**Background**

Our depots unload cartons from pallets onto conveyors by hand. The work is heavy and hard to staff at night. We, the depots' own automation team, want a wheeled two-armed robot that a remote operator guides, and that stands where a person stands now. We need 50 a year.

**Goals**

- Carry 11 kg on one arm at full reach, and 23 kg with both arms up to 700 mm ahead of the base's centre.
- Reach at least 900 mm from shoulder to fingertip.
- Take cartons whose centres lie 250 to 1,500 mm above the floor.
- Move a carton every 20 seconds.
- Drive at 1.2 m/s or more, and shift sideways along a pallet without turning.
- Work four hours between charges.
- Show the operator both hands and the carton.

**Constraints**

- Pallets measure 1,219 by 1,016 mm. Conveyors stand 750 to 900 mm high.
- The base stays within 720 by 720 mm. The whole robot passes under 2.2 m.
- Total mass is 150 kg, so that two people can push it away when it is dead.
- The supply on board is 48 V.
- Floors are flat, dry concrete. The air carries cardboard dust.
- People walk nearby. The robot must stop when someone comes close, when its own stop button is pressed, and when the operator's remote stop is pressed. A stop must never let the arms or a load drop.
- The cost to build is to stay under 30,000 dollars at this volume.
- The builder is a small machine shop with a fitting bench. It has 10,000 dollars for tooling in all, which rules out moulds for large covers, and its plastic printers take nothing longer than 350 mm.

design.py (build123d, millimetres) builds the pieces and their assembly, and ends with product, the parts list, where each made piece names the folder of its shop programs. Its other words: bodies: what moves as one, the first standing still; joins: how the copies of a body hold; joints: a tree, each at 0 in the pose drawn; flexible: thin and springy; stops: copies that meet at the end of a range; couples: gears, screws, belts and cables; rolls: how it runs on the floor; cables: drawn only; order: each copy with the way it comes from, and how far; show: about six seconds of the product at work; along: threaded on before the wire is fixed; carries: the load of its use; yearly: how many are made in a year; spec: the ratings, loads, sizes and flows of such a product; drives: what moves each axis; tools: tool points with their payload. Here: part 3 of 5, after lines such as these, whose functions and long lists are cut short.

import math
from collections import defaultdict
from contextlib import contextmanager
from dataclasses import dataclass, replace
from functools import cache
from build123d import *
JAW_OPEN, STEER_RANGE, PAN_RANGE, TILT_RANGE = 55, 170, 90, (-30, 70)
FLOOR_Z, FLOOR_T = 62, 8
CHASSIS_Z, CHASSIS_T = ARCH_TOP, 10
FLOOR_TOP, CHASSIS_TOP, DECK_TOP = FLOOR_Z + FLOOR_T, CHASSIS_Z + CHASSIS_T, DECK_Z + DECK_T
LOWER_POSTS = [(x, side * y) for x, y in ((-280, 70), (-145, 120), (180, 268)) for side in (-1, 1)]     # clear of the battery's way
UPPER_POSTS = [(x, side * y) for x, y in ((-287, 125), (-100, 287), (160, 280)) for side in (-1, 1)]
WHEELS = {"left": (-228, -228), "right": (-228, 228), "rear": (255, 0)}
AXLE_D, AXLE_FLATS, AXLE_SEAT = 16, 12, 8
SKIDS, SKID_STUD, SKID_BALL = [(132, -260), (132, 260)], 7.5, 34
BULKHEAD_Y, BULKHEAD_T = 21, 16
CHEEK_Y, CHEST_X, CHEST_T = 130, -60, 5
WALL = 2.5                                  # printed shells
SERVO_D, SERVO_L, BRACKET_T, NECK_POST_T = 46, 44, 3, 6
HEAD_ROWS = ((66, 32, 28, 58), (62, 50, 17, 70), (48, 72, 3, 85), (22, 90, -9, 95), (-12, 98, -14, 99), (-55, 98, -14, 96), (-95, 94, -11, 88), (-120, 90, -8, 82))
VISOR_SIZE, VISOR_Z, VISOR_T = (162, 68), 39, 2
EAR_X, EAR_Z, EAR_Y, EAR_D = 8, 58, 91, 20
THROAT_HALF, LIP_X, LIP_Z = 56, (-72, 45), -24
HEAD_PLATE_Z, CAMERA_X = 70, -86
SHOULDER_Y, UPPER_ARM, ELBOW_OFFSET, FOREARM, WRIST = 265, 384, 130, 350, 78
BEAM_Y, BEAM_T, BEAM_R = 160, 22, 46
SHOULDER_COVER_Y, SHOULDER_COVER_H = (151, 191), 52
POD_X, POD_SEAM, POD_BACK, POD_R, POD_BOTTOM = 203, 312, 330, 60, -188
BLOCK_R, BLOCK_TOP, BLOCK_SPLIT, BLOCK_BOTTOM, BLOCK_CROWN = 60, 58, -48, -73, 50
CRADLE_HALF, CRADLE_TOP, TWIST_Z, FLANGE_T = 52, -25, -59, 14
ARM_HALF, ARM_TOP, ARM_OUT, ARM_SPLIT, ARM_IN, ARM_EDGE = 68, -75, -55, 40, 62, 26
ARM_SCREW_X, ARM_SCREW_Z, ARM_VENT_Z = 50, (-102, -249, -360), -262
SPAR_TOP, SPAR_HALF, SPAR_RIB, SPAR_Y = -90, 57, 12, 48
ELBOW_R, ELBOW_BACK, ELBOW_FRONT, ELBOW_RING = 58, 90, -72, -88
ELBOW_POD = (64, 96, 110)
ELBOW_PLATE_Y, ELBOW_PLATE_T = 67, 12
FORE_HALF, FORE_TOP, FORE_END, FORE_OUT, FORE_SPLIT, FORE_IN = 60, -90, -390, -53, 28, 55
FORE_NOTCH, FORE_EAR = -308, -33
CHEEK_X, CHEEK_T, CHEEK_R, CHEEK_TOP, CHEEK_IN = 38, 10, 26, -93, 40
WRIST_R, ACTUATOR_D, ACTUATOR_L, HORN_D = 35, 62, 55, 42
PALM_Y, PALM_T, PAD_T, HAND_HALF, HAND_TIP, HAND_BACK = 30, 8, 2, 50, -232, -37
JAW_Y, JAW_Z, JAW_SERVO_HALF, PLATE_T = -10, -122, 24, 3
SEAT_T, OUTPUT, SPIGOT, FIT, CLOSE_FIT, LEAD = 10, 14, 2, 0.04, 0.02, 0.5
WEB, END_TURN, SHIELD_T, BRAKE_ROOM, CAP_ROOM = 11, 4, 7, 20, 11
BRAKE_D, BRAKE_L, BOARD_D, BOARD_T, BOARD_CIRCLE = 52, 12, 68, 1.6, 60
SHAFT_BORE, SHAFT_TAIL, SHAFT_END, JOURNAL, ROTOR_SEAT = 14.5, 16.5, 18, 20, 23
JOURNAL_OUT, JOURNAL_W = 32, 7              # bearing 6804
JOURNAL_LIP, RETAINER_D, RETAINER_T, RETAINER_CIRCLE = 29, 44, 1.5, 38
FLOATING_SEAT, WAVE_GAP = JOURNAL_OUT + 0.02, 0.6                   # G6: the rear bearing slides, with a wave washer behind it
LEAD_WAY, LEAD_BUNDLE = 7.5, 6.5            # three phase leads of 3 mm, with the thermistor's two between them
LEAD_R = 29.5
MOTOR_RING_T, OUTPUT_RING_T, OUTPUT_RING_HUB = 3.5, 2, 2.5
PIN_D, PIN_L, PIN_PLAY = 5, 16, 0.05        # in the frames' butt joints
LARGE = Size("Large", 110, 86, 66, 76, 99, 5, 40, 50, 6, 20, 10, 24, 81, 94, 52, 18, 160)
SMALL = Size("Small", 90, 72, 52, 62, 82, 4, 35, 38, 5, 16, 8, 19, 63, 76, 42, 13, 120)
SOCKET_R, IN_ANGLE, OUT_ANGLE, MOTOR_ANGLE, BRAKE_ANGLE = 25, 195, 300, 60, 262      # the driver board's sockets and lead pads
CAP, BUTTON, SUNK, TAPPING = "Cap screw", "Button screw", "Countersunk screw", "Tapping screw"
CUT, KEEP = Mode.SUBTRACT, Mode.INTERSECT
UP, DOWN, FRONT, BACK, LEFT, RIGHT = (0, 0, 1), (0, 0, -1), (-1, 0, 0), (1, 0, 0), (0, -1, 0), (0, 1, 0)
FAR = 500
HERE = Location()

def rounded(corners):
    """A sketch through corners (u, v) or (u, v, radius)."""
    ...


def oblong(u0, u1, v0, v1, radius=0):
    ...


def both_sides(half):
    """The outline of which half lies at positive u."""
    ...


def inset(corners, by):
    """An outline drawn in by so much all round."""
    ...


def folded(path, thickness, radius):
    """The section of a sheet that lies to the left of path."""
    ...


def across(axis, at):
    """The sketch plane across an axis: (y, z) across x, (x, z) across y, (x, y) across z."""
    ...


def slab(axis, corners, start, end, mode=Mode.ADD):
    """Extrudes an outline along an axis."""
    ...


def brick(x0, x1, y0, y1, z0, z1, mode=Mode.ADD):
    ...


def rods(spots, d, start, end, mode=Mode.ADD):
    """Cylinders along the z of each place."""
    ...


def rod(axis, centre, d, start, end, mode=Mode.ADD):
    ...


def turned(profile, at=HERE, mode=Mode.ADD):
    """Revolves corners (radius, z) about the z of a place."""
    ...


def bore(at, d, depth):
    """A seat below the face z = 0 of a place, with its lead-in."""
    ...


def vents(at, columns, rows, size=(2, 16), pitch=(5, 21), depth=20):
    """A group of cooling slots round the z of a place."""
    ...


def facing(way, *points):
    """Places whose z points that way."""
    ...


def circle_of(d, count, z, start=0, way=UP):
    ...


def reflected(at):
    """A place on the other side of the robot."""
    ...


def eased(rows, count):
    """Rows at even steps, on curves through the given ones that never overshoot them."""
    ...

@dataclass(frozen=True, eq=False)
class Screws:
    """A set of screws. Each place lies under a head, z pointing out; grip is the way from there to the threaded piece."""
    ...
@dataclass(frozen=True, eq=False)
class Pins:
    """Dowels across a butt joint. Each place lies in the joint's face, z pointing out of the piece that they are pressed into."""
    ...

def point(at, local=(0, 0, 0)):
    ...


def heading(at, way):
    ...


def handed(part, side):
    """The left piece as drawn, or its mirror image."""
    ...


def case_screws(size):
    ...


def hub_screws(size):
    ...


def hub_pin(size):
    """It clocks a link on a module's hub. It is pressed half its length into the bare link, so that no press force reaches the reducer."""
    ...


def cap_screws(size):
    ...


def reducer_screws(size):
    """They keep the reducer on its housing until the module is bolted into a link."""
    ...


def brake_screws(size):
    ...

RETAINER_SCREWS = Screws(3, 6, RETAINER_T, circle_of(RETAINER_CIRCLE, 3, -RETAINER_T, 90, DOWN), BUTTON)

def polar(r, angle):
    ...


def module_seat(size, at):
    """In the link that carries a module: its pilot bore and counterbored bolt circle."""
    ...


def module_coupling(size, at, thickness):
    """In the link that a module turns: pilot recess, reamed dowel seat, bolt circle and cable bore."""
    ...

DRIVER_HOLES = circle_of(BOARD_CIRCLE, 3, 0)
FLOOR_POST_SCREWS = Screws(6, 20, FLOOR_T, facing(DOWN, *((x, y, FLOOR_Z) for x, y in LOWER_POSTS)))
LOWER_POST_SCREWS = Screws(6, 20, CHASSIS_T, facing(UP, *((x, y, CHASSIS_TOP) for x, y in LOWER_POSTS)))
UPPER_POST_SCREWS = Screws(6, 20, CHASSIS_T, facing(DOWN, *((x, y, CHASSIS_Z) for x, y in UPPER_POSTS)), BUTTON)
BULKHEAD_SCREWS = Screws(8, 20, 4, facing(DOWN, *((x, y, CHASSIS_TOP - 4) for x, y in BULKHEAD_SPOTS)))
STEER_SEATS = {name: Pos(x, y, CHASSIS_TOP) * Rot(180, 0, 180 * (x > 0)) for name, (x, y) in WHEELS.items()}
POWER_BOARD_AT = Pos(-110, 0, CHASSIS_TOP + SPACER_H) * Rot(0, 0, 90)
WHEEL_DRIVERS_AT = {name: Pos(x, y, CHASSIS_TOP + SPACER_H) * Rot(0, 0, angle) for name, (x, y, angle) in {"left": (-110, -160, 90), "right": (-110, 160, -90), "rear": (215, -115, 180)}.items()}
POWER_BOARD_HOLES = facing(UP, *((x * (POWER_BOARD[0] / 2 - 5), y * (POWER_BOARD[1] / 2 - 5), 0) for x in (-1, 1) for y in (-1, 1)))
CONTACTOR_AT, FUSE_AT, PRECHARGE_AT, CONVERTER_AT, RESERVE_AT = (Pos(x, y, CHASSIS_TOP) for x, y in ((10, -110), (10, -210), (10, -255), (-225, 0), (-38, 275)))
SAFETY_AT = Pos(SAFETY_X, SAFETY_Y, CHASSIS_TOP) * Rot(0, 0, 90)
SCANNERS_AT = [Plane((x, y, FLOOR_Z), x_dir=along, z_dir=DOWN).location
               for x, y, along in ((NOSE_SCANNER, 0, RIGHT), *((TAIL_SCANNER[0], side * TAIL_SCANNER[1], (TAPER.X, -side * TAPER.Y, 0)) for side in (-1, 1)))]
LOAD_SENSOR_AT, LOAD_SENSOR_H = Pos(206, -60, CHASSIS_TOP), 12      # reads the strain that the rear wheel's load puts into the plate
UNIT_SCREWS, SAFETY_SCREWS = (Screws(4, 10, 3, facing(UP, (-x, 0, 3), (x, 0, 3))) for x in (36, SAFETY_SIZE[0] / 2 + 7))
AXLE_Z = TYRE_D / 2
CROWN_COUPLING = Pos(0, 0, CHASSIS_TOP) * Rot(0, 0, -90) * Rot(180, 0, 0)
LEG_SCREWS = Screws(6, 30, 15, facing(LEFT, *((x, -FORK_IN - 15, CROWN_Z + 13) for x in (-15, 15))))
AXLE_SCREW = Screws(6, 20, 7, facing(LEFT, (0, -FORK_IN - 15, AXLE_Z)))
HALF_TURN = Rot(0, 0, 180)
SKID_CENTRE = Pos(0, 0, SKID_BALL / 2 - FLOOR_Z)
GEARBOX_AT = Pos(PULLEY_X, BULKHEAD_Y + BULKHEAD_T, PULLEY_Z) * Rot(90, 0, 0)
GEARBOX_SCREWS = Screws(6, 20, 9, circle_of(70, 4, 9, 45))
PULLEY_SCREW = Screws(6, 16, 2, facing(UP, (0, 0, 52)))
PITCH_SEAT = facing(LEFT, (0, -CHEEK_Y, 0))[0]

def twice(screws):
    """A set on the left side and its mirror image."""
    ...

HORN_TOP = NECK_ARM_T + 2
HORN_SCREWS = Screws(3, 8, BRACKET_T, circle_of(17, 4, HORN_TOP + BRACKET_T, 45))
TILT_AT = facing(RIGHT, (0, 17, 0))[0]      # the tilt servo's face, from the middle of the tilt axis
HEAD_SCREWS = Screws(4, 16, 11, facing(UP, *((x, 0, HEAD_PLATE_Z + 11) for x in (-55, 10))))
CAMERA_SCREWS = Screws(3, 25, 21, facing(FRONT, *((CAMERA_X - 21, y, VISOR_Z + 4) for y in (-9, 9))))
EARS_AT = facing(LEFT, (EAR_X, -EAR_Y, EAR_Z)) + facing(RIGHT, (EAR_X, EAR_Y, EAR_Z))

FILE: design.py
@cache
def make_head_bracket():
    with BuildPart() as bracket:
        leg = 17 + HORN_TOP + BRACKET_T
        slab("x", folded([(leg, -17), (leg, HEAD_PLATE_Z), (-20, HEAD_PLATE_Z)], BRACKET_T, 3), -17, 20)
        slab("y", [(-17, -17, 17), (20, -17, 17), (20, FAR), (-17, FAR)], -FAR, FAR, KEEP)
        slab("y", folded([(-17, HEAD_PLATE_Z), (CAMERA_X, HEAD_PLATE_Z), (CAMERA_X, VISOR_Z - 10)], BRACKET_T, 3), -20, 20)
        rod("y", (0, 0), 8.2, 0, leg, CUT)
        HORN_SCREWS.moved(TILT_AT).clear()
        HEAD_SCREWS.nut_holes(BRACKET_T)
        CAMERA_SCREWS.tap()
    return bracket.part


@cache
def head_skin(wall):
    rows = [(x - wall * (x > 40) + 1.6 * wall * (x < -110), *rest) for x, *rest in HEAD_ROWS]
    sections = [across("x", x) * rounded(inset(oblong(-half, half, bottom, top, 0.45 * (top - bottom)), wall * 1.1)) for x, half, bottom, top in eased(rows, 16)]
    with BuildPart() as skin:
        loft(sections)
    return skin.part


def visor_outline():
    half, low, high = VISOR_SIZE[0] / 2, VISOR_Z - VISOR_SIZE[1] / 2, VISOR_Z + VISOR_SIZE[1] / 2
    return [(0, low + 16, 12), (20, low, 22), (half, low, 31), (half, high, 31), (-half, high, 31), (-half, low, 31), (-20, low, 22)]


@cache
def make_head_shell():
    with BuildPart() as shell:
        face = HEAD_ROWS[-1][0]
        add(head_skin(0))
        lip = [(LIP_X[0], 20), (LIP_X[0], LIP_Z, 8), (LIP_X[1], LIP_Z, 8), (LIP_X[1], 20)]      # hangs down on each side of the neck
        slab("y", lip, -THROAT_HALF - WALL, THROAT_HALF + WALL)
        add(head_skin(WALL), mode=CUT)
        slab("x", inset(visor_outline(), -0.3), face, face + VISOR_T, CUT)
        slab("x", inset(visor_outline(), 4), face, face + 8, CUT)
        slab("z", oblong(-92, 75, -THROAT_HALF, THROAT_HALF, 20), -FAR, 20, CUT)      # the neck swings in this opening
        rods(EARS_AT, EAR_D + 5, -14, -1)
        rods(EARS_AT, EAR_D + 0.3, -12, 10, CUT)
        rods(EARS_AT, 10, -15, 0, CUT)
        HEAD_SCREWS.bosses(head_skin(WALL / 2), 20)
    return shell.part


@cache
def make_visor():
    with BuildPart() as visor:
        slab("x", visor_outline(), HEAD_ROWS[-1][0], HEAD_ROWS[-1][0] + VISOR_T)
    return visor.part


@cache
def make_stereo_camera():
    with BuildPart() as camera:
        slab("x", oblong(-62, 62, VISOR_Z - 9, VISOR_Z + 17, 12), CAMERA_X - 24, CAMERA_X)
        for y in (-45, 45):
            rod("x", (y, VISOR_Z + 4), 18, CAMERA_X - 28, CAMERA_X - 24)
        CAMERA_SCREWS.clear(5)
    return camera.part


@cache
def make_side_camera():
    with BuildPart() as camera:
        turned([(0, -12), (EAR_D / 2, -12), (EAR_D / 2, 0), (6, 0), (6, 1, 1.5), (0, 2)])
    return camera.part


# ================================================================ shoulder link, about the middle of the shoulder axis
BEAM_OUT = BEAM_Y + BEAM_T
POD_FACE, POD_RIB = POD_X + SEAT_T, 8
POD_OUTLINE = [(-BEAM_Y, POD_R, 16), (-SHOULDER_Y - POD_R, POD_R, POD_R), (-SHOULDER_Y - POD_R, POD_BOTTOM, 45), (-215, POD_BOTTOM, 45), (-BEAM_Y, -POD_R, 30)]
ROLL_SEAT = Plane((POD_FACE, 0, 0), x_dir=UP, z_dir=FRONT).location         # from the shoulder's centre
AT_SHOULDER = Pos(0, -SHOULDER_Y, 0)
POD_PLATE_SCREWS = Screws(6, 30, SEAT_T + POD_RIB, facing(BACK, *((POD_FACE + POD_RIB, -BEAM_Y - BEAM_T / 2, z) for z in (-36, -16, 16, 36))))
POD_PLATE_PINS = Pins(facing(BACK, *((POD_X, -BEAM_Y - BEAM_T / 2, z) for z in (-26, 26))))
POD_SCREWS = Screws(3.5, 19, 7, facing(FRONT, *((POD_X + 3, y, z) for y, z in ((-205, 53), (-318, -100), (-262, -181), (-192, -117)))), TAPPING)
SHOULDER_COVER_SCREWS = Screws(4, 12, 4, facing(LEFT, *((100, -BEAM_OUT - 4, z) for z in (-40, 40))))
RESISTOR_AT = facing(BACK, (POD_X + 5, -260, -125))[0]
RESISTOR_SCREWS = replace(UNIT_SCREWS, length=8).moved(RESISTOR_AT)
SHOULDER_CABLE_Y, PLUG_WAY = -BEAM_Y - 13, 14


@cache
def make_shoulder_beam():
    with BuildPart() as beam:
        slab("y", [(-BEAM_R, -BEAM_R, BEAM_R), (POD_X, -BEAM_R), (POD_X, BEAM_R), (-BEAM_R, BEAM_R, BEAM_R)], -BEAM_OUT, -BEAM_Y)
        rods([PITCH_SEAT], 82, OUTPUT - SPIGOT, BEAM_Y - CHEEK_Y)
        slab("y", [(x, z, r) for z, x, r in both_sides([(35, -35, 35), (35, 18, 35), (22, 40, 20), (22, POD_X - 24, 10)])], -BEAM_OUT, -BEAM_Y - 6, CUT)
        module_coupling(LARGE, PITCH_SEAT, 25)
        rod("x", (SHOULDER_CABLE_Y, 0), PLUG_WAY, POD_X - 24, POD_X, CUT)
        POD_PLATE_SCREWS.tap()
        POD_PLATE_PINS.ream()
        SHOULDER_COVER_SCREWS.tap()
    return beam.part


@cache
def shoulder_skin(wall):
    with BuildPart() as skin:
        half = SHOULDER_COVER_H
        slab("y", inset([(-58, -half, 30), (FAR, -half), (FAR, half), (-58, half, 30)], wall), wall - SHOULDER_COVER_Y[1], -SHOULDER_COVER_Y[0])
        fillet(skin.faces().sort_by(Axis.Y)[0].edges().filter_by(lambda e: e.center().X < FAR - 9), 13 - wall)
        brick(POD_X - 0.5, 2 * FAR, -FAR, FAR, -FAR, FAR, CUT)
    return skin.part


@cache
def make_shoulder_cover():
    with BuildPart() as cover:
        add(shoulder_skin(0))
        add(shoulder_skin(WALL), mode=CUT)
        SHOULDER_COVER_SCREWS.bosses(shoulder_skin(WALL / 2), 6)
    return cover.part


@cache
def make_pod_plate(side):
    with BuildPart() as plate:
        slab("x", [(-BEAM_Y - 3, 45, 5), (-SHOULDER_Y, 45), (-SHOULDER_Y, -66), (-BEAM_Y - 9, -66, 5), (-BEAM_Y - 3, -45, 10)], POD_FACE, POD_FACE + POD_RIB)
        rod("x", (-SHOULDER_Y, 0), LARGE.d + 2, POD_FACE, POD_FACE + POD_RIB, CUT)
        slab("x", POD_OUTLINE, POD_X, POD_FACE)
        slab("x", [(-308, -68, 10), (-308, -171, 30), (-226, -171, 30), (-184, -68, 10)], POD_X + 5, POD_FACE, CUT)
        module_seat(LARGE, AT_SHOULDER * ROLL_SEAT)
        rod("x", (SHOULDER_CABLE_Y, 0), PLUG_WAY, POD_X, POD_FACE + POD_RIB, CUT)
        POD_PLATE_SCREWS.clear()
        POD_PLATE_PINS.clear(SEAT_T + POD_RIB)
        POD_SCREWS.clear(3)
        RESISTOR_SCREWS.tap()
    return handed(plate.part, side)


@cache
def pod_skin(wall):
    with BuildPart() as skin:
        slab("x", inset(POD_OUTLINE, wall), POD_FACE, POD_BACK - wall)
        fillet(skin.faces().sort_by(Axis.X)[-1].edges(), 15 - wall)
    return skin.part


@cache
def make_pod_cover(side):
    with BuildPart() as cover:
        add(pod_skin(0))
        add(pod_skin(WALL), mode=CUT)
        with BuildSketch(across("x", POD_SEAM)):                    # the seam of its end plate, which is printed in one with it
            add(rounded(inset(POD_OUTLINE, -1)))
            add(rounded(inset(POD_OUTLINE, 0.7)), mode=CUT)
        extrude(amount=1, mode=CUT)
        rods(POD_SCREWS.spots, 11, -POD_SCREWS.length - 5, -POD_SCREWS.grip)
        POD_SCREWS.tap()
    return handed(cover.part, side)


# ================================================================ shoulder block, about the shoulder's centre
BLOCK_BACK = POD_FACE - OUTPUT + SPIGOT
CRADLE_BACK, CRADLE_BOTTOM = BLOCK_BACK - FLANGE_T, TWIST_Z - SEAT_T
TWIST_SEAT = facing(DOWN, (0, 0, TWIST_Z))[0]
CRADLE_SCREWS = Screws(6, 20, 7, facing(BACK, *((CRADLE_BACK + 7, y, z) for y in (-44, 44) for z in (CRADLE_TOP - 8, CRADLE_BOTTOM + 9))))
CRADLE_PINS = Pins(facing(BACK, *((CRADLE_BACK, y, (CRADLE_TOP + CRADLE_BOTTOM + 1) / 2) for y in (-44, 44))))
BLOCK_SIDE_SCREWS = Screws(4, 10, 5, facing(LEFT, *((x, -CRADLE_HALF - 5, -36) for x in (40, 140))), BUTTON)
FLANGE_TOP = 48
BLOCK_TOP_SCREW = Screws(4, 12, 6, facing(UP, (BLOCK_BACK - FLANGE_T / 2, 0, FLANGE_TOP + 6)), BUTTON)
BLOCK_BOTTOM_SCREWS = Screws(4, 8, CRADLE_BOTTOM - BLOCK_BOTTOM, facing(DOWN, *((x, y, BLOCK_BOTTOM) for x in (105, 155) for y in (-30, 30))), BUTTON)


@cache
def make_shoulder_flange():
    with BuildPart() as flange:
        slab("x", both_sides([(CRADLE_HALF, CRADLE_BOTTOM, 3), (CRADLE_HALF, FLANGE_TOP, 46)]), CRADLE_BACK, BLOCK_BACK)
        BLOCK_TOP_SCREW.tap()
        module_coupling(LARGE, ROLL_SEAT, FLANGE_T - SPIGOT)
        CRADLE_SCREWS.clear(FLANGE_T)
        CRADLE_PINS.clear(FLANGE_T)
    return flange.part


@cache
def make_shoulder_cradle():
    with BuildPart() as cradle:
        half, rib = CRADLE_HALF, CRADLE_HALF - 6
        slab("z", [(-half, -half, half), (CRADLE_BACK, -half), (CRADLE_BACK, half), (-half, half, half)], CRADLE_BOTTOM, TWIST_Z)
        for side in (-1, 1):
            slab("z", [(x, side * y, r) for x, y, r in ((0, half, 0), (CRADLE_BACK, half, 0), (CRADLE_BACK, 36, 0), (CRADLE_BACK - 22, 36, 3), (CRADLE_BACK - 22, rib, 6.5), (0, rib, 0))], TWIST_Z, CRADLE_TOP)
        slab("z", oblong(52, CRADLE_BACK - 22, -rib, rib, 6.5), CRADLE_BOTTOM + 4, TWIST_Z, CUT)
        module_seat(SMALL, TWIST_SEAT)
        for screws in (CRADLE_SCREWS, twice(BLOCK_SIDE_SCREWS), BLOCK_BOTTOM_SCREWS):
            screws.tap()
        CRADLE_PINS.ream()
    return cradle.part


@cache
def block_skin(wall):
    with BuildPart() as skin:
        r = BLOCK_R
        slab("z", inset([(-r, -r, r), (FAR, -r), (FAR, r), (-r, r, r)], wall), BLOCK_BOTTOM + wall, BLOCK_TOP - wall)
        for face, radius in ((-1, BLOCK_CROWN), (0, 12)):
            fillet(skin.faces().filter_by(Axis.Z).sort_by(Axis.Z)[face].edges().filter_by(lambda e: e.center().X < FAR - 9), radius - wall)
        brick(BLOCK_BACK, 2 * FAR, -FAR, FAR, -FAR, FAR, CUT)
    return skin.part


@cache
def make_shoulder_shell(side):
    with BuildPart() as shell:
        add(block_skin(0))
        add(block_skin(WALL), mode=CUT)
        brick(-FAR, FAR, -FAR, FAR, -FAR, BLOCK_SPLIT + 0.2, CUT)
        BLOCK_SIDE_SCREWS.bosses(block_skin(WALL / 2), 4)
        BLOCK_TOP_SCREW.bosses(block_skin(WALL / 2), 5)
        for y in (-13, 13):
            vents(Plane((-BLOCK_R, y, 2), x_dir=RIGHT, z_dir=FRONT).location, 4, 2, depth=14)
    return handed(shell.part, side)


@cache
def make_shoulder_tray():
    with BuildPart() as tray:
        add(block_skin(0))
        add(block_skin(WALL), mode=CUT)
        brick(-FAR, FAR, -FAR, FAR, BLOCK_SPLIT, FAR, CUT)
        rod("z", (0, 0), 74, BLOCK_BOTTOM, TWIST_Z, CUT)
        rods(BLOCK_BOTTOM_SCREWS.spots, 12, -BLOCK_BOTTOM_SCREWS.grip, 0)
        BLOCK_BOTTOM_SCREWS.clear()
    return tray.part


# ================================================================ upper arm, about the shoulder's centre
ELBOW_SEAT = facing(RIGHT, (0, SPAR_Y, 0))[0]       # from the elbow's centre
AT_ELBOW = Pos(0, 0, -UPPER_ARM)
SPAR_IN, ARM_FLANGE_TOP = SPAR_Y + SEAT_T, SPAR_TOP + 11
SPAR_SCREWS = Screws(5, 20, 5, facing(UP, *((x, y, SPAR_TOP + 5) for x in (-37, 37) for y in (SPAR_RIB + 7, SPAR_IN - 12))))
SPAR_PINS = Pins(facing(UP, *((x, (SPAR_RIB + SPAR_IN - 5) / 2, SPAR_TOP) for x in (-37, 37))))
ARM_SHELL_SCREWS = Screws(4, 50, 42, facing(LEFT, *((x, SPAR_RIB - 42, z) for x in (-ARM_SCREW_X, ARM_SCREW_X) for z in ARM_SCREW_Z)))
ARM_LINER_SCREWS = Screws(4, 10, ARM_IN - SPAR_IN, facing(RIGHT, *((side * x, ARM_IN, z) for side in (-1, 1) for x, z in ((14, -125), (14, -300), (ARM_SCREW_X, ARM_SCREW_Z[2])))), SUNK)


@cache
def make_arm_flange():
    with BuildPart() as flange:
        slab("z", both_sides([(36, -36, 30), (45, 12, 20), (45, SPAR_IN - 4, 6)]), SPAR_TOP, ARM_FLANGE_TOP)
        rods([TWIST_SEAT], 68, OUTPUT - SPIGOT, TWIST_Z - ARM_FLANGE_TOP)
        module_coupling(SMALL, TWIST_SEAT, TWIST_Z - OUTPUT - SPAR_TOP)
        SPAR_SCREWS.clear(6)
        SPAR_PINS.clear(ARM_FLANGE_TOP - SPAR_TOP)
    return flange.part


@cache
def make_arm_spar():
    with BuildPart() as spar:
        half, inner, end = SPAR_HALF, SPAR_HALF - 4, ARM_SCREW_Z[2] - 7
        slab("y", both_sides([(half, SPAR_TOP, 10), (half, -UPPER_ARM - 50, 50)]), SPAR_RIB, SPAR_IN)
        room = [(30, 0), (30, SPAR_TOP - 22, 3), (inner, SPAR_TOP - 22, 6.5)]
        for z in ARM_SCREW_Z[1:]:           # bosses for the shell's screws
            room += [(inner, z + 15, 6.5), (ARM_SCREW_X - 5, z + 5, 4), (ARM_SCREW_X - 5, z - 5, 4), (inner, z - 15, 6.5)]
        slab("y", both_sides([*room[:-2], (ARM_SCREW_X - 5, end, 4), (FAR, end), (FAR, -FAR)]), SPAR_RIB, SPAR_Y, CUT)
        slab("y", oblong(-43, 43, -UPPER_ARM + 58, SPAR_TOP - 24, 10), SPAR_Y, SPAR_IN - 4, CUT)
        slab("y", oblong(-30, 30, -280, -145, 20), SPAR_Y, SPAR_IN, CUT)
        module_seat(SMALL, AT_ELBOW * ELBOW_SEAT)
        for screws in (SPAR_SCREWS, ARM_SHELL_SCREWS, ARM_LINER_SCREWS):
            screws.tap()
        SPAR_PINS.ream()
    return spar.part


@cache
def arm_skin(wall):
    with BuildPart() as skin:
        slab("y", inset(both_sides([(ARM_HALF, ARM_TOP, ARM_EDGE + 1), (ARM_HALF, -UPPER_ARM - ARM_HALF, ARM_HALF)]), wall), ARM_OUT + wall, ARM_IN - wall)
        for face, radius in ((0, ARM_EDGE), (-1, 9)):
            fillet(skin.faces().filter_by(Axis.Y).sort_by(Axis.Y)[face].edges(), radius - wall)
    return skin.part


@cache
def make_arm_shell(bottom, top):
    with BuildPart() as shell:
        add(arm_skin(0))
        add(arm_skin(WALL), mode=CUT)
        brick(-FAR, FAR, ARM_SPLIT - 0.2, FAR, -FAR, FAR, CUT)
        slab("z", [(-36, -36, 36), (36, -36, 36), (36, FAR), (-36, FAR)], ARM_TOP - 9, ARM_TOP, CUT)
        ARM_SHELL_SCREWS.bosses(arm_skin(WALL / 2), 26)
        vents(facing(LEFT, (0, ARM_OUT, ARM_VENT_Z))[0], 8, 2, (2, 20), (5, 25), 5)
        brick(-FAR, FAR, -FAR, FAR, bottom, top, KEEP)
    return shell.part


@cache
def make_arm_liner(bottom, top):
    with BuildPart() as liner:
        add(arm_skin(0))
        add(arm_skin(WALL), mode=CUT)
        brick(-FAR, FAR, -FAR, ARM_SPLIT, -FAR, FAR, CUT)
        rod("y", (0, -UPPER_ARM), 74, ARM_SPLIT, ARM_IN, CUT)
        rods(ARM_LINER_SCREWS.spots, 14, -ARM_LINER_SCREWS.grip, 0)
        ARM_LINER_SCREWS.clear()
        for x in (-15, 15):
            vents(facing(RIGHT, (x, ARM_IN, -185))[0], 4, 2, depth=5)
        brick(-FAR, FAR, -FAR, FAR, bottom, top, KEEP)
    return liner.part

# ================================================================ elbow link, about the elbow's centre
ELBOW_PLATE_IN = ELBOW_PLATE_Y + ELBOW_PLATE_T
ELBOW_FOOT, ELBOW_HALF = 50, 48
FORE_SEAT = facing(DOWN, (0, 0, ELBOW_FRONT + SEAT_T))[0]       # from the forearm's axis
AT_FOREARM = Pos(ELBOW_OFFSET, 0, 0)
ELBOW_BRACKET_SCREWS = Screws(5, 16, 6, facing(RIGHT, *((ELBOW_OFFSET + x, ELBOW_PLATE_Y + 6, ELBOW_FRONT + z) for x in (-28, 28) for z in (9, 31))))
ELBOW_BRACKET_PINS = Pins(facing(RIGHT, *((ELBOW_OFFSET + x, ELBOW_PLATE_Y, ELBOW_FRONT + 20) for x in (-28, 28))))
ELBOW_SHELL_SCREWS = Screws(3, 10, ELBOW_PLATE_Y - ELBOW_POD[0], facing(LEFT, *((x, ELBOW_POD[0], z) for x, z in ((32, 32), (32, -38), (152, 7)))), SUNK)
ELBOW_HOOD_SCREWS = Screws(3, 12, 5, facing(BACK, (ELBOW_HALF + 5, 57, -52)) + facing((*polar(1, 240), 0), (*polar(ELBOW_HALF + 5, 240), ELBOW_FRONT + SEAT_T / 2)))     # from the forearm's axis
ELBOW_RING_SCREWS = Screws(4, 16, 9, facing(DOWN, *((ELBOW_OFFSET + x, 58, ELBOW_FRONT - 9) for x in (-14, 14))))
ELBOW_LID_SCREWS = Screws(4, 30, 23, facing(RIGHT, *((x, ELBOW_PLATE_IN + 23, z) for x, z in ((-36, 0), (55, -40), (165, -10)))))
ELBOW_NEAR, ELBOW_FAR = ELBOW_OFFSET - ELBOW_R, ELBOW_OFFSET + ELBOW_R
ELBOW_OUTLINE = [(-ELBOW_R, -ELBOW_R + 4, 50), (ELBOW_NEAR, ELBOW_FRONT), (ELBOW_FAR, ELBOW_FRONT), (ELBOW_FAR, ELBOW_BACK, 50), (ELBOW_NEAR + 20, ELBOW_BACK, 100), (-ELBOW_R, ELBOW_R - 8, 50)]
ELBOW_PLAN = [(ELBOW_NEAR, -ELBOW_R, ELBOW_R), (ELBOW_FAR, -ELBOW_R, ELBOW_R), (ELBOW_FAR, ELBOW_POD[2], 12), (ELBOW_NEAR, ELBOW_POD[2], 12)]


@cache
def make_elbow_plate(side):
    with BuildPart() as plate:
        near, far = ELBOW_OFFSET - ELBOW_HALF, ELBOW_OFFSET + ELBOW_HALF
        slab("y", [(-44, 44, 44), (-44, -44, 40), (near, -56, 7), (near, ELBOW_FRONT, 2), (far, ELBOW_FRONT, 2), (far, 10, 20), (40, 44, 60)], ELBOW_PLATE_Y, ELBOW_PLATE_IN)
        rods([ELBOW_SEAT], 68, OUTPUT - SPIGOT, ELBOW_PLATE_Y - SPAR_Y)
        slab("y", [(48, -24, 10), (145, -24, 8), (145, 0, 8), (48, 24, 10)], ELBOW_PLATE_Y, ELBOW_PLATE_IN, CUT)
        module_coupling(SMALL, ELBOW_SEAT, ELBOW_PLATE_IN - SPAR_Y - OUTPUT)
        ELBOW_BRACKET_SCREWS.clear(ELBOW_PLATE_T)
        ELBOW_BRACKET_PINS.clear(ELBOW_PLATE_T)
        ELBOW_LID_SCREWS.tap()
        ELBOW_SHELL_SCREWS.tap()
    return handed(plate.part, side)


@cache
def make_elbow_bracket():
    with BuildPart() as bracket:
        half = ELBOW_HALF
        slab("z", both_sides([(half, -half, half), (half, ELBOW_PLATE_Y)]), ELBOW_FRONT, ELBOW_FRONT + SEAT_T)
        brick(-half, half, ELBOW_FOOT, ELBOW_PLATE_Y, ELBOW_FRONT, ELBOW_FRONT + 40)
        module_seat(SMALL, FORE_SEAT)
        for screws in (ELBOW_BRACKET_SCREWS, ELBOW_RING_SCREWS):
            screws.moved(AT_FOREARM.inverse()).tap()
        ELBOW_BRACKET_PINS.moved(AT_FOREARM.inverse()).ream()
        for screws in (ELBOW_HOOD_SCREWS, opposite(ELBOW_HOOD_SCREWS)):     # for either arm
            screws.tap()
    return bracket.part


@cache
def elbow_skin(wall):
    with BuildPart() as block:
        slab("z", inset([*ELBOW_PLAN[:2], (ELBOW_FAR, FAR), (ELBOW_NEAR, FAR)], wall), ELBOW_FRONT, ELBOW_BACK - wall)
        fillet(block.faces().sort_by(Axis.Z)[-1].edges().filter_by(lambda e: e.center().Y < FAR - 9), 50 - wall)
        brick(-FAR, FAR, ELBOW_POD[0] + wall, 2 * FAR, -FAR, FAR, CUT)
    with BuildPart() as skin:
        slab("y", inset(ELBOW_OUTLINE, wall), ELBOW_POD[0] + wall, ELBOW_POD[2] - wall)
        fillet(skin.faces().sort_by(Axis.Y)[-1].edges(), 12 - wall)
        add(block.part)
    return skin.part


@cache
def make_elbow_shell(side):
    with BuildPart() as shell:
        add(elbow_skin(0))
        add(elbow_skin(WALL), mode=CUT)
        brick(-FAR, FAR, ELBOW_POD[1], FAR, -FAR, FAR, CUT)
        brick(-FAR, FAR, -FAR, ELBOW_POD[0], -FAR, FAR, CUT)
        floor = ELBOW_POD[0], ELBOW_POD[0] + WALL
        slab("y", inset(ELBOW_OUTLINE, WALL / 2), *floor)
        slab("y", oblong(ELBOW_OFFSET - ELBOW_HALF - 0.5, ELBOW_OFFSET + ELBOW_HALF + 0.5, -FAR, ELBOW_FRONT + 41, 1), 0, ELBOW_POD[1], CUT)      # for the bracket
        slab("y", oblong(ELBOW_OFFSET - 15, ELBOW_OFFSET + 42, 28, 58, 12), *floor, CUT)      # for the harness
        rods(ELBOW_SHELL_SCREWS.spots, 10, -ELBOW_SHELL_SCREWS.grip, -1)
        rod("y", (0, 0), 72, ELBOW_POD[0], ELBOW_POD[1], CUT)
        ELBOW_SHELL_SCREWS.clear()
    return handed(shell.part, side)


@cache
def make_elbow_hood(side):
    # comes off sideways and bares the forearm's drive
    with BuildPart() as hood:
        add(elbow_skin(0))
        add(elbow_skin(WALL), mode=CUT)
        brick(-FAR, FAR, ELBOW_POD[0] - 0.2, FAR, -FAR, FAR, CUT)
        ELBOW_HOOD_SCREWS.moved(AT_FOREARM).bosses(elbow_skin(WALL / 2), 5)
    return handed(hood.part, side)


@cache
def make_elbow_lid(side):
    with BuildPart() as lid:
        add(elbow_skin(0))
        add(elbow_skin(WALL), mode=CUT)
        brick(-FAR, FAR, -FAR, ELBOW_POD[1] + 0.2, -FAR, FAR, CUT)
        ELBOW_LID_SCREWS.bosses(elbow_skin(WALL / 2), 8)
    return handed(lid.part, side)


@cache
def make_elbow_ring():
    with BuildPart() as ring:
        plan = [(x - ELBOW_OFFSET, y, r) for x, y, r in ELBOW_PLAN]
        screws = ELBOW_RING_SCREWS.moved(AT_FOREARM.inverse())
        slab("z", plan, ELBOW_RING, ELBOW_FRONT - 0.2)
        fillet(ring.faces().sort_by(Axis.Z)[0].edges(), 4)
        slab("z", inset(plan, WALL), ELBOW_RING + WALL, ELBOW_FRONT, CUT)
        rod("z", (0, 0), 72, ELBOW_RING, ELBOW_FRONT, CUT)
        rods(screws.spots, 12, -screws.grip, 6)
        screws.clear(8)
    return ring.part


# ================================================================ forearm, about its axis at the elbow
AT_WRIST = Pos(0, 0, -FOREARM)
CHEEK_BACK = CHEEK_X + CHEEK_T
FORE_FLANGE_END = CHEEK_TOP - 16
FORE_CHEEK_SCREWS = Screws(5, 16, 4, facing(BACK, *((CHEEK_X + 4, y, CHEEK_TOP - 8) for y in (-17, 31))))
FORE_SHELL_SCREWS = Screws(4, 25, 16, facing(LEFT, *((side * (CHEEK_X + 5), -CHEEK_R - 16, -122) for side in (-1, 1))))
FORE_EAR_SCREWS = Screws(3, 10, 3, facing(LEFT, *((side * (CHEEK_X + 5), -CHEEK_R - 3, -328) for side in (-1, 1))))
FORE_LINER_SCREWS = Screws(4, 16, 8, facing(RIGHT, *((side * (CHEEK_X + 5), CHEEK_IN + 8, z) for side in (-1, 1) for z in (-135, -280))))
ACTUATOR_OUT = 5
ACTUATOR_SCREWS = Screws(4, 12, 3.5, circle_of(48, 4, -ACTUATOR_L - 3.5, 45, DOWN))
ACTUATOR_HORN_SCREWS = Screws(4, 10, 3, circle_of(30, 6, ACTUATOR_OUT + 3))
WRIST_PITCH_AT = facing(BACK, (CHEEK_X + SPIGOT - ACTUATOR_OUT, 0, 0))[0]       # from the wrist's centre
WRIST_YAW_AT = facing(RIGHT, (0, PALM_Y + SPIGOT - ACTUATOR_OUT, 0))[0]         # from the hand's pivot
AT_HAND = Pos(0, 0, -WRIST)
PIVOT_D, PIVOT_OUT, PIVOT_W = JOURNAL, JOURNAL_OUT, JOURNAL_W       # bearing 6804
PIVOT_SEAT = PIVOT_OUT - 0.02               # N7
PLUG_R, PLUG_HALF = 21, 9                   # an angled plug on the back of each wrist actuator, and its notch in the link
FLIP = Rot(0, 0, 180)


@cache
def make_forearm_flange():
    with BuildPart() as flange:
        slab("z", oblong(-CHEEK_X, CHEEK_X, -36, CHEEK_IN, 3), FORE_FLANGE_END, CHEEK_TOP)
        rods([FORE_SEAT], 68, OUTPUT - SPIGOT, ELBOW_FRONT + SEAT_T - CHEEK_TOP)
        rods([FORE_SEAT], 50, OUTPUT + SMALL.hub_grip, ELBOW_FRONT + SEAT_T - FORE_FLANGE_END, CUT)
        module_coupling(SMALL, FORE_SEAT, SMALL.hub_grip)
        for screws in (FORE_CHEEK_SCREWS, opposite(FORE_CHEEK_SCREWS)):
            screws.tap()
    return flange.part


def opposite(screws):
    """The same screws, mirrored from back to front."""
    return replace(screws, spots=tuple(FLIP * reflected(at) for at in screws.spots))


def forearm_cheek(side):
    slab("x", [(-CHEEK_R, CHEEK_TOP, 3), (-CHEEK_R, -FOREARM - CHEEK_R, CHEEK_R), (CHEEK_R, -FOREARM - CHEEK_R, CHEEK_R), (CHEEK_R, -320, 30), (CHEEK_IN, -295, 30), (CHEEK_IN, CHEEK_TOP, 3)],
         side * CHEEK_X, side * CHEEK_BACK)
    slab("x", oblong(-14, 26, *((-265, -150) if side > 0 else (-295, -115)), 14), -FAR, FAR, CUT)
    (FORE_CHEEK_SCREWS if side > 0 else opposite(FORE_CHEEK_SCREWS)).clear(CHEEK_T)
    for screws in (FORE_SHELL_SCREWS, FORE_EAR_SCREWS, FORE_LINER_SCREWS):
        screws.tap()


def actuator_coupling(at, thickness):
    """In the link that a wrist actuator turns: pilot recess, bolt circle and cable bore."""
    bore(at * Pos(0, 0, ACTUATOR_OUT - SPIGOT) * Rot(180, 0, 0), HORN_D, SPIGOT)
    rods([at], 10, ACTUATOR_OUT, ACTUATOR_OUT + thickness, CUT)
    ACTUATOR_HORN_SCREWS.moved(at).clear(thickness)


@cache
def make_drive_cheek():
    with BuildPart() as cheek:
        forearm_cheek(1)
        actuator_coupling(AT_WRIST * WRIST_PITCH_AT, CHEEK_T)
    return cheek.part


@cache
def make_pivot_cheek():
    with BuildPart() as cheek:
        forearm_cheek(-1)
        bore(facing(BACK, (-CHEEK_X, 0, -FOREARM))[0], PIVOT_SEAT, PIVOT_W)
        rod("x", (0, -FOREARM), JOURNAL_LIP, -CHEEK_BACK, -CHEEK_X, CUT)
    return cheek.part


@cache
def forearm_skin(wall):
    with BuildPart() as skin:
        slab("z", inset(both_sides([(FORE_HALF, FORE_OUT, 26), (FORE_HALF, FORE_IN, 12)]), wall), FORE_END, FORE_TOP - wall)
        fillet(skin.faces().sort_by(Axis.Z)[-1].edges(), 8 - wall)
        side = [(-FAR, 0), (-FAR, FORE_NOTCH + 18), (FORE_OUT - 4, FORE_NOTCH + 18), (FORE_EAR - 6, FORE_NOTCH - 8, 8), (FORE_EAR, FORE_NOTCH - 8), (FORE_EAR, -372, 15), (15, FORE_END, 12), (35, FORE_END, 20), (FORE_IN + 9, FORE_END + 30), (FORE_IN + 9, 0)]
        slab("x", inset(side, wall), -FAR, FAR, KEEP)
    return skin.part


def forearm_shell():
    add(forearm_skin(0))
    add(forearm_skin(WALL), mode=CUT)
    slab("y", oblong(0.5 - CHEEK_X, CHEEK_X - 0.5, -FAR, FORE_NOTCH, 4), -FAR, FAR, CUT)
    slab("z", [(-36, -36, 36), (36, -36, 36), (36, FORE_SPLIT), (20, 36), (-20, 36), (-36, FORE_SPLIT)], FORE_TOP - WALL, FORE_TOP, CUT)


@cache
def make_forearm_shell():
    with BuildPart() as shell:
        forearm_shell()
        brick(-FAR, FAR, FORE_SPLIT - 0.2, FAR, -FAR, FAR, CUT)
        FORE_SHELL_SCREWS.bosses(forearm_skin(WALL / 2), 12)
        FORE_EAR_SCREWS.bosses(forearm_skin(WALL / 2), 5)
        for side in (-1, 1):
            vents(Plane((side * FORE_HALF, 10, -165), x_dir=UP, z_dir=BACK).location, 8, 1, depth=4)
    return shell.part


@cache
def make_forearm_liner():
    with BuildPart() as liner:
        forearm_shell()
        brick(-FAR, FAR, -FAR, FORE_SPLIT, -FAR, FAR, CUT)
        FORE_LINER_SCREWS.bosses(forearm_skin(WALL / 2), 8)
    return liner.part


# ================================================================ wrist, about its centre
@cache
def make_wrist_actuator():
    with BuildPart() as case:
        turned(oblong(4.5, (ACTUATOR_D - FIT) / 2, -ACTUATOR_L, 0))
        turned(actuator_output(0.05), mode=CUT)
        ACTUATOR_SCREWS.tap()
    return case.part


def actuator_output(gap):
    r = (HORN_D - FIT) / 2 + gap
    return [(4.5, -12 - gap), (r + 3, -12 - gap), (r + 3, gap - 4), (r, gap - 4), (r, ACTUATOR_OUT), (4.5, ACTUATOR_OUT)]


@cache
def make_wrist_actuator_output():
    with BuildPart() as output:
        turned(actuator_output(0))
        ACTUATOR_HORN_SCREWS.tap()
    return output.part


@cache
def make_wrist_link():
    with BuildPart() as link:
        r, end, face = WRIST_R, -WRIST - WRIST_R, PALM_Y - 3
        flank, waist = r * math.tan(math.radians(22.5)), 8.2       # two crossed drums; their flanks run in at 45 degrees
        notch = r + flank - (WRIST - r)
        slab("x", both_sides([(r, r, r), (r, -flank, r), (notch, r - WRIST, waist), (r, r - WRIST), (r, end)]), -r, r)
        slab("y", both_sides([(r, r), (r, -r), (notch, -r, waist), (r, flank - WRIST, r), (r, end, r)]), -FAR, FAR, KEEP)
        brick(-r, r, face, r, end, r - WRIST, CUT)
        rod("x", (0, 0), 60, -r, r - ACTUATOR_L - ACTUATOR_SCREWS.grip, CUT)
        rod("x", (0, 0), PIVOT_D + 3, -CHEEK_X, r - ACTUATOR_L)
        rod("x", (0, 0), PIVOT_D + 0.01, -CHEEK_X - PIVOT_W, -r)
        for at in (WRIST_PITCH_AT, AT_HAND * WRIST_YAW_AT):
            bore(at, ACTUATOR_D, ACTUATOR_L)
            ACTUATOR_SCREWS.moved(at).clear(12)
        rod("x", (0, 0), PLUG_WAY, -CHEEK_X - PIVOT_W, 0, CUT)      # the pitch actuator's lead goes in first, plugs ahead, and is plugged in the forearm
        rod("x", (0, -PLUG_R), 13, -r, r - ACTUATOR_L, CUT)         # the lead between the actuators is plugged from outside, once both are in
        slab("x", oblong(-PLUG_HALF - 3, PLUG_HALF + 3, -r - 1, -PLUG_R), -r, r - ACTUATOR_L - ACTUATOR_SCREWS.grip, CUT)
        slab("y", [(-PLUG_HALF, r - WRIST + 1), (-PLUG_HALF, PLUG_R - WRIST - PLUG_HALF, PLUG_HALF), (PLUG_HALF, PLUG_R - WRIST - PLUG_HALF, PLUG_HALF), (PLUG_HALF, r - WRIST + 1)], -r, face - ACTUATOR_L, CUT)
    return link.part


# ================================================================ hand, about its pivot
PALM_IN = PALM_Y + PALM_T
PALM_OUTLINE = both_sides([(27, 34, 30), (HAND_HALF, -100, 80), (HAND_HALF - 5, -170, 40), (7, HAND_TIP, 6)])
JAW_SERVO_Z = (-138, -62)
JAW_SERVO_SCREWS = Screws(4, 12, 3.5, facing(RIGHT, *((x, PALM_Y + 3.5, z) for x in (-16, 16) for z in (-72, -128))))
JAW_FORK = (27, 35)
JAW_AT = facing(BACK, (0, JAW_Y, JAW_Z))[0]
JAW_SCREWS = Screws(3, 10, 4.5, circle_of(16, 3, JAW_FORK[0] + 4.5, 90) + circle_of(16, 3, -JAW_FORK[0] - 4.5, 90, DOWN)).moved(JAW_AT)
HAND_COVER_SCREWS = Screws(3, 16, 10, facing(BACK, *((JAW_SERVO_HALF + 10, 14, z) for z in (-70, -92))) + facing(FRONT, *((-JAW_SERVO_HALF - 10, 14, z) for z in (-70, -92))))
JAW_ROOT, JAW_HEEL = JAW_Z - 8, JAW_Z - 26
JAW_SLOPE = 17
ON_JAW = Pos(0, HAND_BACK, JAW_ROOT - 14) * Rot(JAW_SLOPE, 0, 0)        # on the jaw's sloping back
JAW_OUTLINE = both_sides([(HAND_HALF - 3, JAW_Z + 16), (HAND_HALF - 5, -170, 40), (7, HAND_TIP, 6)])
PAD_OUTLINE = both_sides([(HAND_HALF - 8, JAW_HEEL - 4, 4), (HAND_HALF - 9, -170, 30), (5, HAND_TIP + 4, 4)])


@cache
def make_palm():
    with BuildPart() as palm:
        slab("y", PALM_OUTLINE, PALM_Y, PALM_IN)
        actuator_coupling(WRIST_YAW_AT, PALM_T)
        slab("y", oblong(-2.5, 2.5, -59, 0, 2.5), PALM_IN - 4.5, PALM_IN, CUT)      # the jaw's cable lies in this groove
        slab("y", oblong(-2.5, 2.5, -59, -34, 2.5), PALM_Y, PALM_IN, CUT)
        for x0, x1 in ((-42, -24), (-9, 9), (24, 42)):
            slab("y", oblong(x0, x1, -140, -80 if x0 * x1 > 0 else -66, 8.5), PALM_Y, PALM_Y + 5, CUT)
        JAW_SERVO_SCREWS.clear(PALM_T)
    return palm.part


@cache
def make_palm_pad():
    with BuildPart() as pad:
        slab("y", inset(PALM_OUTLINE, 2), PALM_IN, PALM_IN + PAD_T)
        brick(-FAR, FAR, -FAR, FAR, -28, FAR, CUT)
    return pad.part


@cache
def make_jaw_servo():
    with BuildPart() as case:
        slab("x", [(PALM_Y, JAW_SERVO_Z[0]), (PALM_Y, JAW_SERVO_Z[1]), (JAW_Y - 16, JAW_SERVO_Z[1], 4), (JAW_Y - 16, JAW_SERVO_Z[0], 16)], -JAW_SERVO_HALF, JAW_SERVO_HALF)
        rods([JAW_AT], 12.1, -FAR, FAR, CUT)
        for side in (-1, 1):
            rods([JAW_AT], 23.1, side * (JAW_SERVO_HALF - 5.05), side * FAR, CUT)
        JAW_SERVO_SCREWS.tap()
        HAND_COVER_SCREWS.tap()
    return case.part


@cache
def make_jaw_servo_horn():
    with BuildPart() as horn:
        rods([JAW_AT], 12, -JAW_FORK[0], JAW_FORK[0])
        for side in (-1, 1):
            rods([JAW_AT], 23, side * (JAW_SERVO_HALF - 5), side * JAW_FORK[0])
        JAW_SCREWS.tap()
    return horn.part


@cache
def make_jaw():
    with BuildPart() as jaw:
        tip, face = point(ON_JAW, (0, 0, -100))[1:], PALM_Y - PAD_T
        with BuildPart(mode=Mode.PRIVATE) as hollow:
            slab("x", inset([(HAND_BACK, JAW_ROOT - 14), tip, (face, tip[1]), (face, JAW_HEEL + 2)], 4), -FAR, FAR)
            slab("y", inset(JAW_OUTLINE, 4), -FAR, FAR, KEEP)
            rods([ON_JAW * Pos(0, 0, -40) * Rot(-90, 0, 0)], 24, 0, 6)
        slab("x", [(JAW_Y - 15, JAW_Z + 15, 14), (JAW_Y - 15, JAW_ROOT), (HAND_BACK, JAW_ROOT), (HAND_BACK, JAW_ROOT - 14), tip, (face, tip[1]), (face, JAW_HEEL), (JAW_Y + 15, JAW_HEEL + 14), (JAW_Y + 15, JAW_Z + 15, 14)], -FAR, FAR)
        slab("y", JAW_OUTLINE, -FAR, FAR, KEEP)
        slab("x", [(JAW_Y - 19, 0), (JAW_Y - 19, JAW_Z - 19, 19), (FAR, JAW_Z - 19), (FAR, 0)], -JAW_FORK[0], JAW_FORK[0], CUT)
        for side in (-1, 1):
            brick(side * JAW_FORK[1], side * FAR, -FAR, FAR, JAW_ROOT, 0, CUT)
        add(hollow.part, mode=CUT)
        JAW_SCREWS.clear(20)
    return jaw.part


@cache
def make_jaw_pad():
    with BuildPart() as pad:
        slab("y", PAD_OUTLINE, PALM_Y - PAD_T, PALM_Y)
    return pad.part


@cache
def make_jaw_plate():
    with BuildPart() as plate:
        slab("y", both_sides([(34, 0, 6), (44, -22, 20), (7, -90, 6)]), -PLATE_T, 0)
        chamfer(plate.faces().sort_by(Axis.Y)[0].edges(), 1.5)
    return plate.part


HAND_COVER_PLAN = both_sides([(30, -38, 6), (HAND_HALF - 4, -62, 20), (HAND_HALF - 2, JAW_Z + 18)])


@cache
def make_hand_cover():
    with BuildPart() as cover:
        slab("y", HAND_COVER_PLAN, HAND_BACK, PALM_Y - 0.3)
        slab("y", inset([*HAND_COVER_PLAN[:2], (HAND_HALF - 2, -FAR), (2 - HAND_HALF, -FAR), *HAND_COVER_PLAN[-2:]], WALL + 1), HAND_BACK + WALL, PALM_Y, CUT)
        rods(HAND_COVER_SCREWS.spots, 10, -HAND_COVER_SCREWS.grip, 10.5)
        HAND_COVER_SCREWS.clear(20)
        brick(-5, 5, PALM_Y - 6, PALM_Y, -45, -30, CUT)             # cable notch
    return cover.part


@cache
def make_hand_plate():
    with BuildPart() as plate:
        slab("y", both_sides([(24, -24, 10), (HAND_HALF - 6, -58, 20), (HAND_HALF - 5, JAW_Z + 19, 6)]), HAND_BACK - PLATE_T, HAND_BACK)
        chamfer(plate.faces().sort_by(Axis.Y)[0].edges(), 1.5)
    return plate.part


# ================================================================ where each copy stands, and the order of assembly
places, bodies = defaultdict(list), defaultdict(list)
joins, joints, couples, drives, stops, cables, tools, wheels = [], [], [], [], [], [], [], []
drivers = {}                                # by joint: the driver board's frame
benches = [[]]                              # the order; above it, the groups that are being built aside


@dataclass(frozen=True)
class Link:
    """A body and the frame that its pieces are drawn in. On the right side, places and ways are those of the left, mirrored."""
    body: str
    frame: Location
    side: str = "Left"

    def spot(self, at=HERE):
        return self.frame * (at if self.side == "Left" else reflected(at))

    def at(self, place, body=None):
        return Link(body or self.body, self.spot(place))

    def point(self, x=0, y=0, z=0):
        return point(self.spot(Pos(x, y, z)))

    def way(self, way):
        return heading(self.frame, way if self.side == "Left" else (way[0], -way[1], way[2]))

    def place(self, piece, at=HERE):
        places[piece].append(self.spot(at))
        bodies[self.body].append(name := f"{piece}-{len(places[piece])}")
        return name

    def step(self, copies, way, travel):
        benches[-1].append({"put": list(copies), "from": self.way(way), "travel": travel})

    def put(self, piece, way, travel, at=HERE, on=None, by="glue"):
        self.step([name := self.place(piece, at)], way, travel)
        if on:
            joins.append([name, on, by])
        return name

    def put_each(self, piece, spots, travel):
        return [self.at(at).put(piece, UP, travel) for at in spots]

    def screw(self, screws, sunk=0, then=None):
        """then: a further move, where the way straight out is shut."""
        ways = defaultdict(list)
        for at in screws.spots:
            ways[tuple(round(v, 4) + 0 for v in heading(at, UP))].append(self.place(f"{screws.kind} M{screws.size}x{screws.length}".replace("M3.5", "3.5"), at))
        for way, names in ways.items():
            if then:
                benches[-1].append({"put": names, "path": [self.way([v * (screws.length + sunk + 2) for v in way]), self.way(then)]})
            else:
                self.step(names, way, screws.length + sunk + 2)

    def pin(self, pins, host):
        for at in pins.spots:
            self.at(at * Pos(0, 0, -pins.length / 2)).put("Frame pin" if pins.d == PIN_D else "Dowel pin", UP, pins.length / 2 + 2, on=host, by="press")

    def put_clinched(self, piece, move, nuts):
        """A sheet piece, after its nuts are pressed in."""
        with self.group(piece.lower() + " with nuts", move):
            sheet = self.put(piece, UP, 10)
            for size, at in nuts:
                self.at(at).put(f"Clinch nut M{size}", UP, 3, on=sheet, by="press")
        return sheet

    @contextmanager
    def group(self, name, *path):
        """What is put inside is built aside, then goes to its place; path: the moves from that place outward."""
        benches.append([])
        yield
        steps = benches.pop()
        benches[-1].append({"group": name, "steps": steps})
        benches[-1].append({"put": ["@" + name], "path": [self.way(move) for move in path]})


def hinge(name, fixed, moving, limits=None, pose=0, axis=UP):
    joints.append({"name": name, "type": "hinge", "on": fixed.body, "moves": moving.body, "at": fixed.point(), "axis": fixed.way(axis),
                   **({"range": sorted(limit - pose for limit in limits)} if limits else {})})


def drive(joint, by, rated, peak, speed, brake=True):
    drives.append({"joint": joint, "by": by, "rated": rated, "peak": peak, "speed": speed, "brake": brake})


def cable(d, *legs, finish="black rubber", radius=None):
    """Each leg: a link, and corner points in its frame. The corners are rounded to a little over three diameters."""
    corners = [(link.body, Vector(link.point(*at))) for link, *spots in legs for at in spots]
    ways = [(b - a).normalized() for (_, a), (_, b) in zip(corners, corners[1:])]
    radius, stations = radius or 3.2 * d, [(*corners[0], ways[0])]
    for (body, at), into, out in zip(corners[1:], ways, ways[1:]):
        half = math.radians(into.get_angle(out)) / 2
        bend = [(at - into * radius * math.tan(half), into), (at + out * radius * math.tan(half), out)]
        if half > 0.4:
            bend.insert(1, (at + (out - into).normalized() * radius * (1 / math.cos(half) - 1), (into + out).normalized()))
        for spot, way in bend:
            if (spot - stations[-1][1]).length > 1:
                stations.append((body, spot, way))
    stations.append((*corners[-1], ways[-1]))
    cables.append({"d": d, "finish": finish, "through": [[body, [round(v, 2) for v in at], [round(v, 4) for v in way]] for body, at, way in stations]})


def lead_pair(d, apart, *legs):
    """A red and a black lead side by side; apart: the step from their middle to the red one."""
    for sign, finish in ((1, "red rubber"), (-1, "black rubber")):
        cable(d, *((link, *(tuple(Vector(at) + Vector(apart) * sign) for at in spots)) for link, *spots in legs), finish=finish)


def circuit_board(link, piece, holes, spacer="Board spacer"):
    """A board on spacers; the link's frame is the board's."""
    link.step([link.place(spacer, at) for at in holes], UP, 12)
    link.put(piece, UP, 20)
    link.screw(Screws(3, 6, BOARD_T, tuple(at * Pos(0, 0, BOARD_T) for at in holes)))
    return link


RATING = {LARGE: (151, 261), SMALL: (75, 117)}      # the reducers' limits in N m: average torque, and peak when starting and stopping


def joint_module(name, size, case, output, speed, *path):
    """Builds a joint module aside and bolts it into its seat. case and output: the two links, both in the module's frame."""
    rotor, kind = Link(name + " rotor", case.frame), size.name + " "
    bearing = lambda at: (rotor.place("Rotor bearing inner ring", at), case.place("Rotor bearing outer ring", at))
    front, rear, rings = (Pos(0, 0, z) for z in (-size.gear - WEB, size.rear + SPIGOT - JOURNAL_W, size.rings))
    with case.group(name + " module", *(path or [(0, 0, -130)])):
        housing = case.put(kind + "joint housing", UP, 10)
        case.step(fixed := bearing(front), DOWN, 50)
        case.put("Bearing retainer", DOWN, 40, front)
        case.screw(RETAINER_SCREWS.moved(front), 30)
        stator = case.put(kind + "stator", DOWN, 40, on=housing)
        with case.group(name + " shaft", (0, 0, -90)):
            shaft = rotor.put(kind + "rotor shaft", UP, 10)
            magnets = rotor.put(kind + "rotor", DOWN, 70, on=shaft)
            case.step(floating := bearing(rear), DOWN, 35)
        joins.extend([[fixed[1], housing, "press"], [fixed[0], shaft, "press"], [floating[0], shaft, "press"]])
        rotor.put("Circlip", UP, 15, Pos(0, 0, size.circlip), on=shaft, by="snap")
        case.put("Wave washer", DOWN, 25, rear * Pos(0, 0, -WAVE_GAP))
        shield = case.put(kind + "end shield", DOWN, 40)
        case.put("Lead bush", DOWN, 12, Pos(*polar(LEAD_R, -MOTOR_ANGLE), size.shield), on=shield)
        brake = case.place("Joint brake", Pos(0, 0, size.shield)), rotor.place("Brake disc", Pos(0, 0, size.shield))
        case.step(brake, DOWN, 30)
        case.screw(brake_screws(size))
        carrier = rotor.put("Encoder hub", DOWN, 20, rings, on=shaft)
        rotor.put("Motor encoder ring", DOWN, 20, rings, on=carrier)
        wave, cup, inner = rotor.place(kind + "wave generator"), output.place(kind + "flexspline"), output.place(kind + "output bearing inner ring")
        case.step([case.place(kind + part) for part in ("circular spline", "output bearing outer ring", "output seal")] + [wave, cup, inner], UP, 30)
        case.screw(reducer_screws(size), 5)
        joins.extend([[brake[1], shaft, "glue"], [wave, shaft, "glue"]])        # retaining compound takes the play off the flats, and lets go when heated
        tube = output.put(kind + "cable tube", UP, 120, on=inner)
        steady = [link.place(f"Tube bearing {ring} ring", rings * Pos(0, 0, OUTPUT_RING_HUB)) for link, ring in ((output, "inner"), (rotor, "outer"))]
        case.step(steady, DOWN, 15)
        joins.append([steady[0], tube, "glue"])
        output.put("Output encoder ring", DOWN, 15, rings, on=tube)
        board = drivers[name] = circuit_board(case.at(Pos(0, 0, size.board) * Rot(180, 0, 0)), "Driver board", DRIVER_HOLES, "Long board spacer")
        case.put(kind + "joint cap", DOWN, 40)
        case.screw(cap_screws(size))
    case.screw(case_screws(size))
    hinge(rotor.body, case, rotor)
    sense = round(Vector(case.way(UP)).dot(Vector(joints[[j["name"] for j in joints].index(name)]["axis"])))
    couples.append({"follows": rotor.body, "drive": name, "ratio": -size.ratio * sense, "between": [wave, cup], "unit": True})
    drive(name, [stator, magnets], *RATING[size], speed)
    phases, coil = polar(LEAD_R, MOTOR_ANGLE), polar(BRAKE_D / 2 - 2, BRAKE_ANGLE)
    cable(LEAD_BUNDLE, (board, (*phases, size.board - size.iron + size.stack + END_TURN), (*phases, 0)), finish="orange rubber")       # phases and thermistor
    lead_pair(1, polar(-1.8, BRAKE_ANGLE + 90), (board, (*coil, BRAKE_L - BRAKE_ROOM), (*coil, 0)))


def turned_by(frame, axis, angle):
    return frame * Rot(*(angle * v for v in axis))


# ---------------------------------------------------------------- base
base = Link("base", HERE)
base.put("Floor plate", UP, 10)
casters = []
for name, (x, y) in zip(("left caster", "right caster"), SKIDS):
    caster = base.at(Pos(x, y, FLOOR_Z))
    ball = caster.at(SKID_CENTRE, name)
    caster.step(unit := [caster.place("Anti-tip caster"), ball.place("Caster ball")], DOWN, 14)
    hinge(name, caster.at(SKID_CENTRE), ball, axis=LEFT)        # the ball rolls any way
    casters.append([name, unit[1]])
base.step([base.place("Lower post", Pos(x, y, FLOOR_TOP)) for x, y in LOWER_POSTS], UP, 20)
base.screw(FLOOR_POST_SCREWS)
for at in SCANNERS_AT:
    base.put("Scanner", DOWN, 20, at)
    base.screw(UNIT_SCREWS.moved(at))
forks = {}
with base.group("chassis", (0, 0, 260)):
    base.put("Chassis plate", UP, 10)
    for name, (x, y) in WHEELS.items():
        fork = forks[name] = base.at(Pos(x, y), name + " fork")
        hinge(name + " steer", base.at(Pos(x, y, CHASSIS_Z)), fork, (-STEER_RANGE, STEER_RANGE))
        joint_module(name + " steer", SMALL, base.at(STEER_SEATS[name]), fork.at(CROWN_COUPLING), 180)
        with fork.group(name + " fork crown", (0, 0, -20)):
            fork.pin(hub_pin(SMALL).moved(CROWN_COUPLING), fork.put("Fork crown", UP, 10))
        fork.screw(hub_screws(SMALL).moved(CROWN_COUPLING))
        fork.put("Fork leg", LEFT, 15)
        fork.screw(LEG_SCREWS, 8)
        wheel = fork.at(HERE, name + " wheel")
        motor = [fork.place("Hub motor stator"), wheel.place("Hub motor rotor"), wheel.place("Tyre")]
        benches[-1].append({"put": motor, "path": [[0, AXLE_SEAT + 2, 0], [0, 0, -200]]})
        fork.screw(AXLE_SCREW, 8)
        fork.at(HALF_TURN).put("Fork leg", LEFT, 15)
        fork.screw(LEG_SCREWS.moved(HALF_TURN), 8)
        fork.screw(AXLE_SCREW.moved(HALF_TURN), 8)
        hinge(wheel.body, fork.at(Pos(0, 0, AXLE_Z)), wheel, axis=LEFT)
        drive(wheel.body, motor[:2], 15, 30, 1010)
        wheels.append([wheel.body, motor[2]])
    base.step([base.place("Upper post", Pos(x, y, CHASSIS_TOP)) for x, y in UPPER_POSTS], UP, 20)
    base.screw(UPPER_POST_SCREWS)
    gearbox, output = base.at(GEARBOX_AT), base.at(GEARBOX_AT, "lift pulley")
    with base.group("lift drive", (0, 0, 130)):
        base.put("Lift bulkhead", UP, 10)
        lift_motor = [gearbox.place("Lift motor"), output.place("Lift motor shaft")]
        gearbox.step(lift_motor, DOWN, 60)
        gearbox.screw(GEARBOX_SCREWS)
        drive_pulley = output.put("Drive pulley", UP, 40, Pos(0, 0, BULKHEAD_Y + BULKHEAD_T))
        output.put("Pulley washer", UP, 10, Pos(0, 0, 50))
        output.screw(PULLEY_SCREW)
    base.put("Lift bulkhead", LEFT, 30, Pos(0, -2 * BULKHEAD_Y - BULKHEAD_T))
    base.screw(BULKHEAD_SCREWS)
    base_board = circuit_board(base.at(POWER_BOARD_AT), "Power board", POWER_BOARD_HOLES)
    for name, at in WHEEL_DRIVERS_AT.items():
        drivers[name + " wheel"] = circuit_board(base.at(at), "Driver board", DRIVER_HOLES)
    for piece, at in (("Contactor", CONTACTOR_AT), ("Main fuse", FUSE_AT), ("Precharge relay", PRECHARGE_AT), ("Converter", CONVERTER_AT), ("Reserve battery", RESERVE_AT), ("Load sensor", LOAD_SENSOR_AT)):
        base.put(piece, UP, 30, at)
        base.screw(UNIT_SCREWS.moved(at))
    base.put("Safety controller", UP, 30, SAFETY_AT)
    base.screw(SAFETY_SCREWS.moved(SAFETY_AT))
base.screw(LOWER_POST_SCREWS)
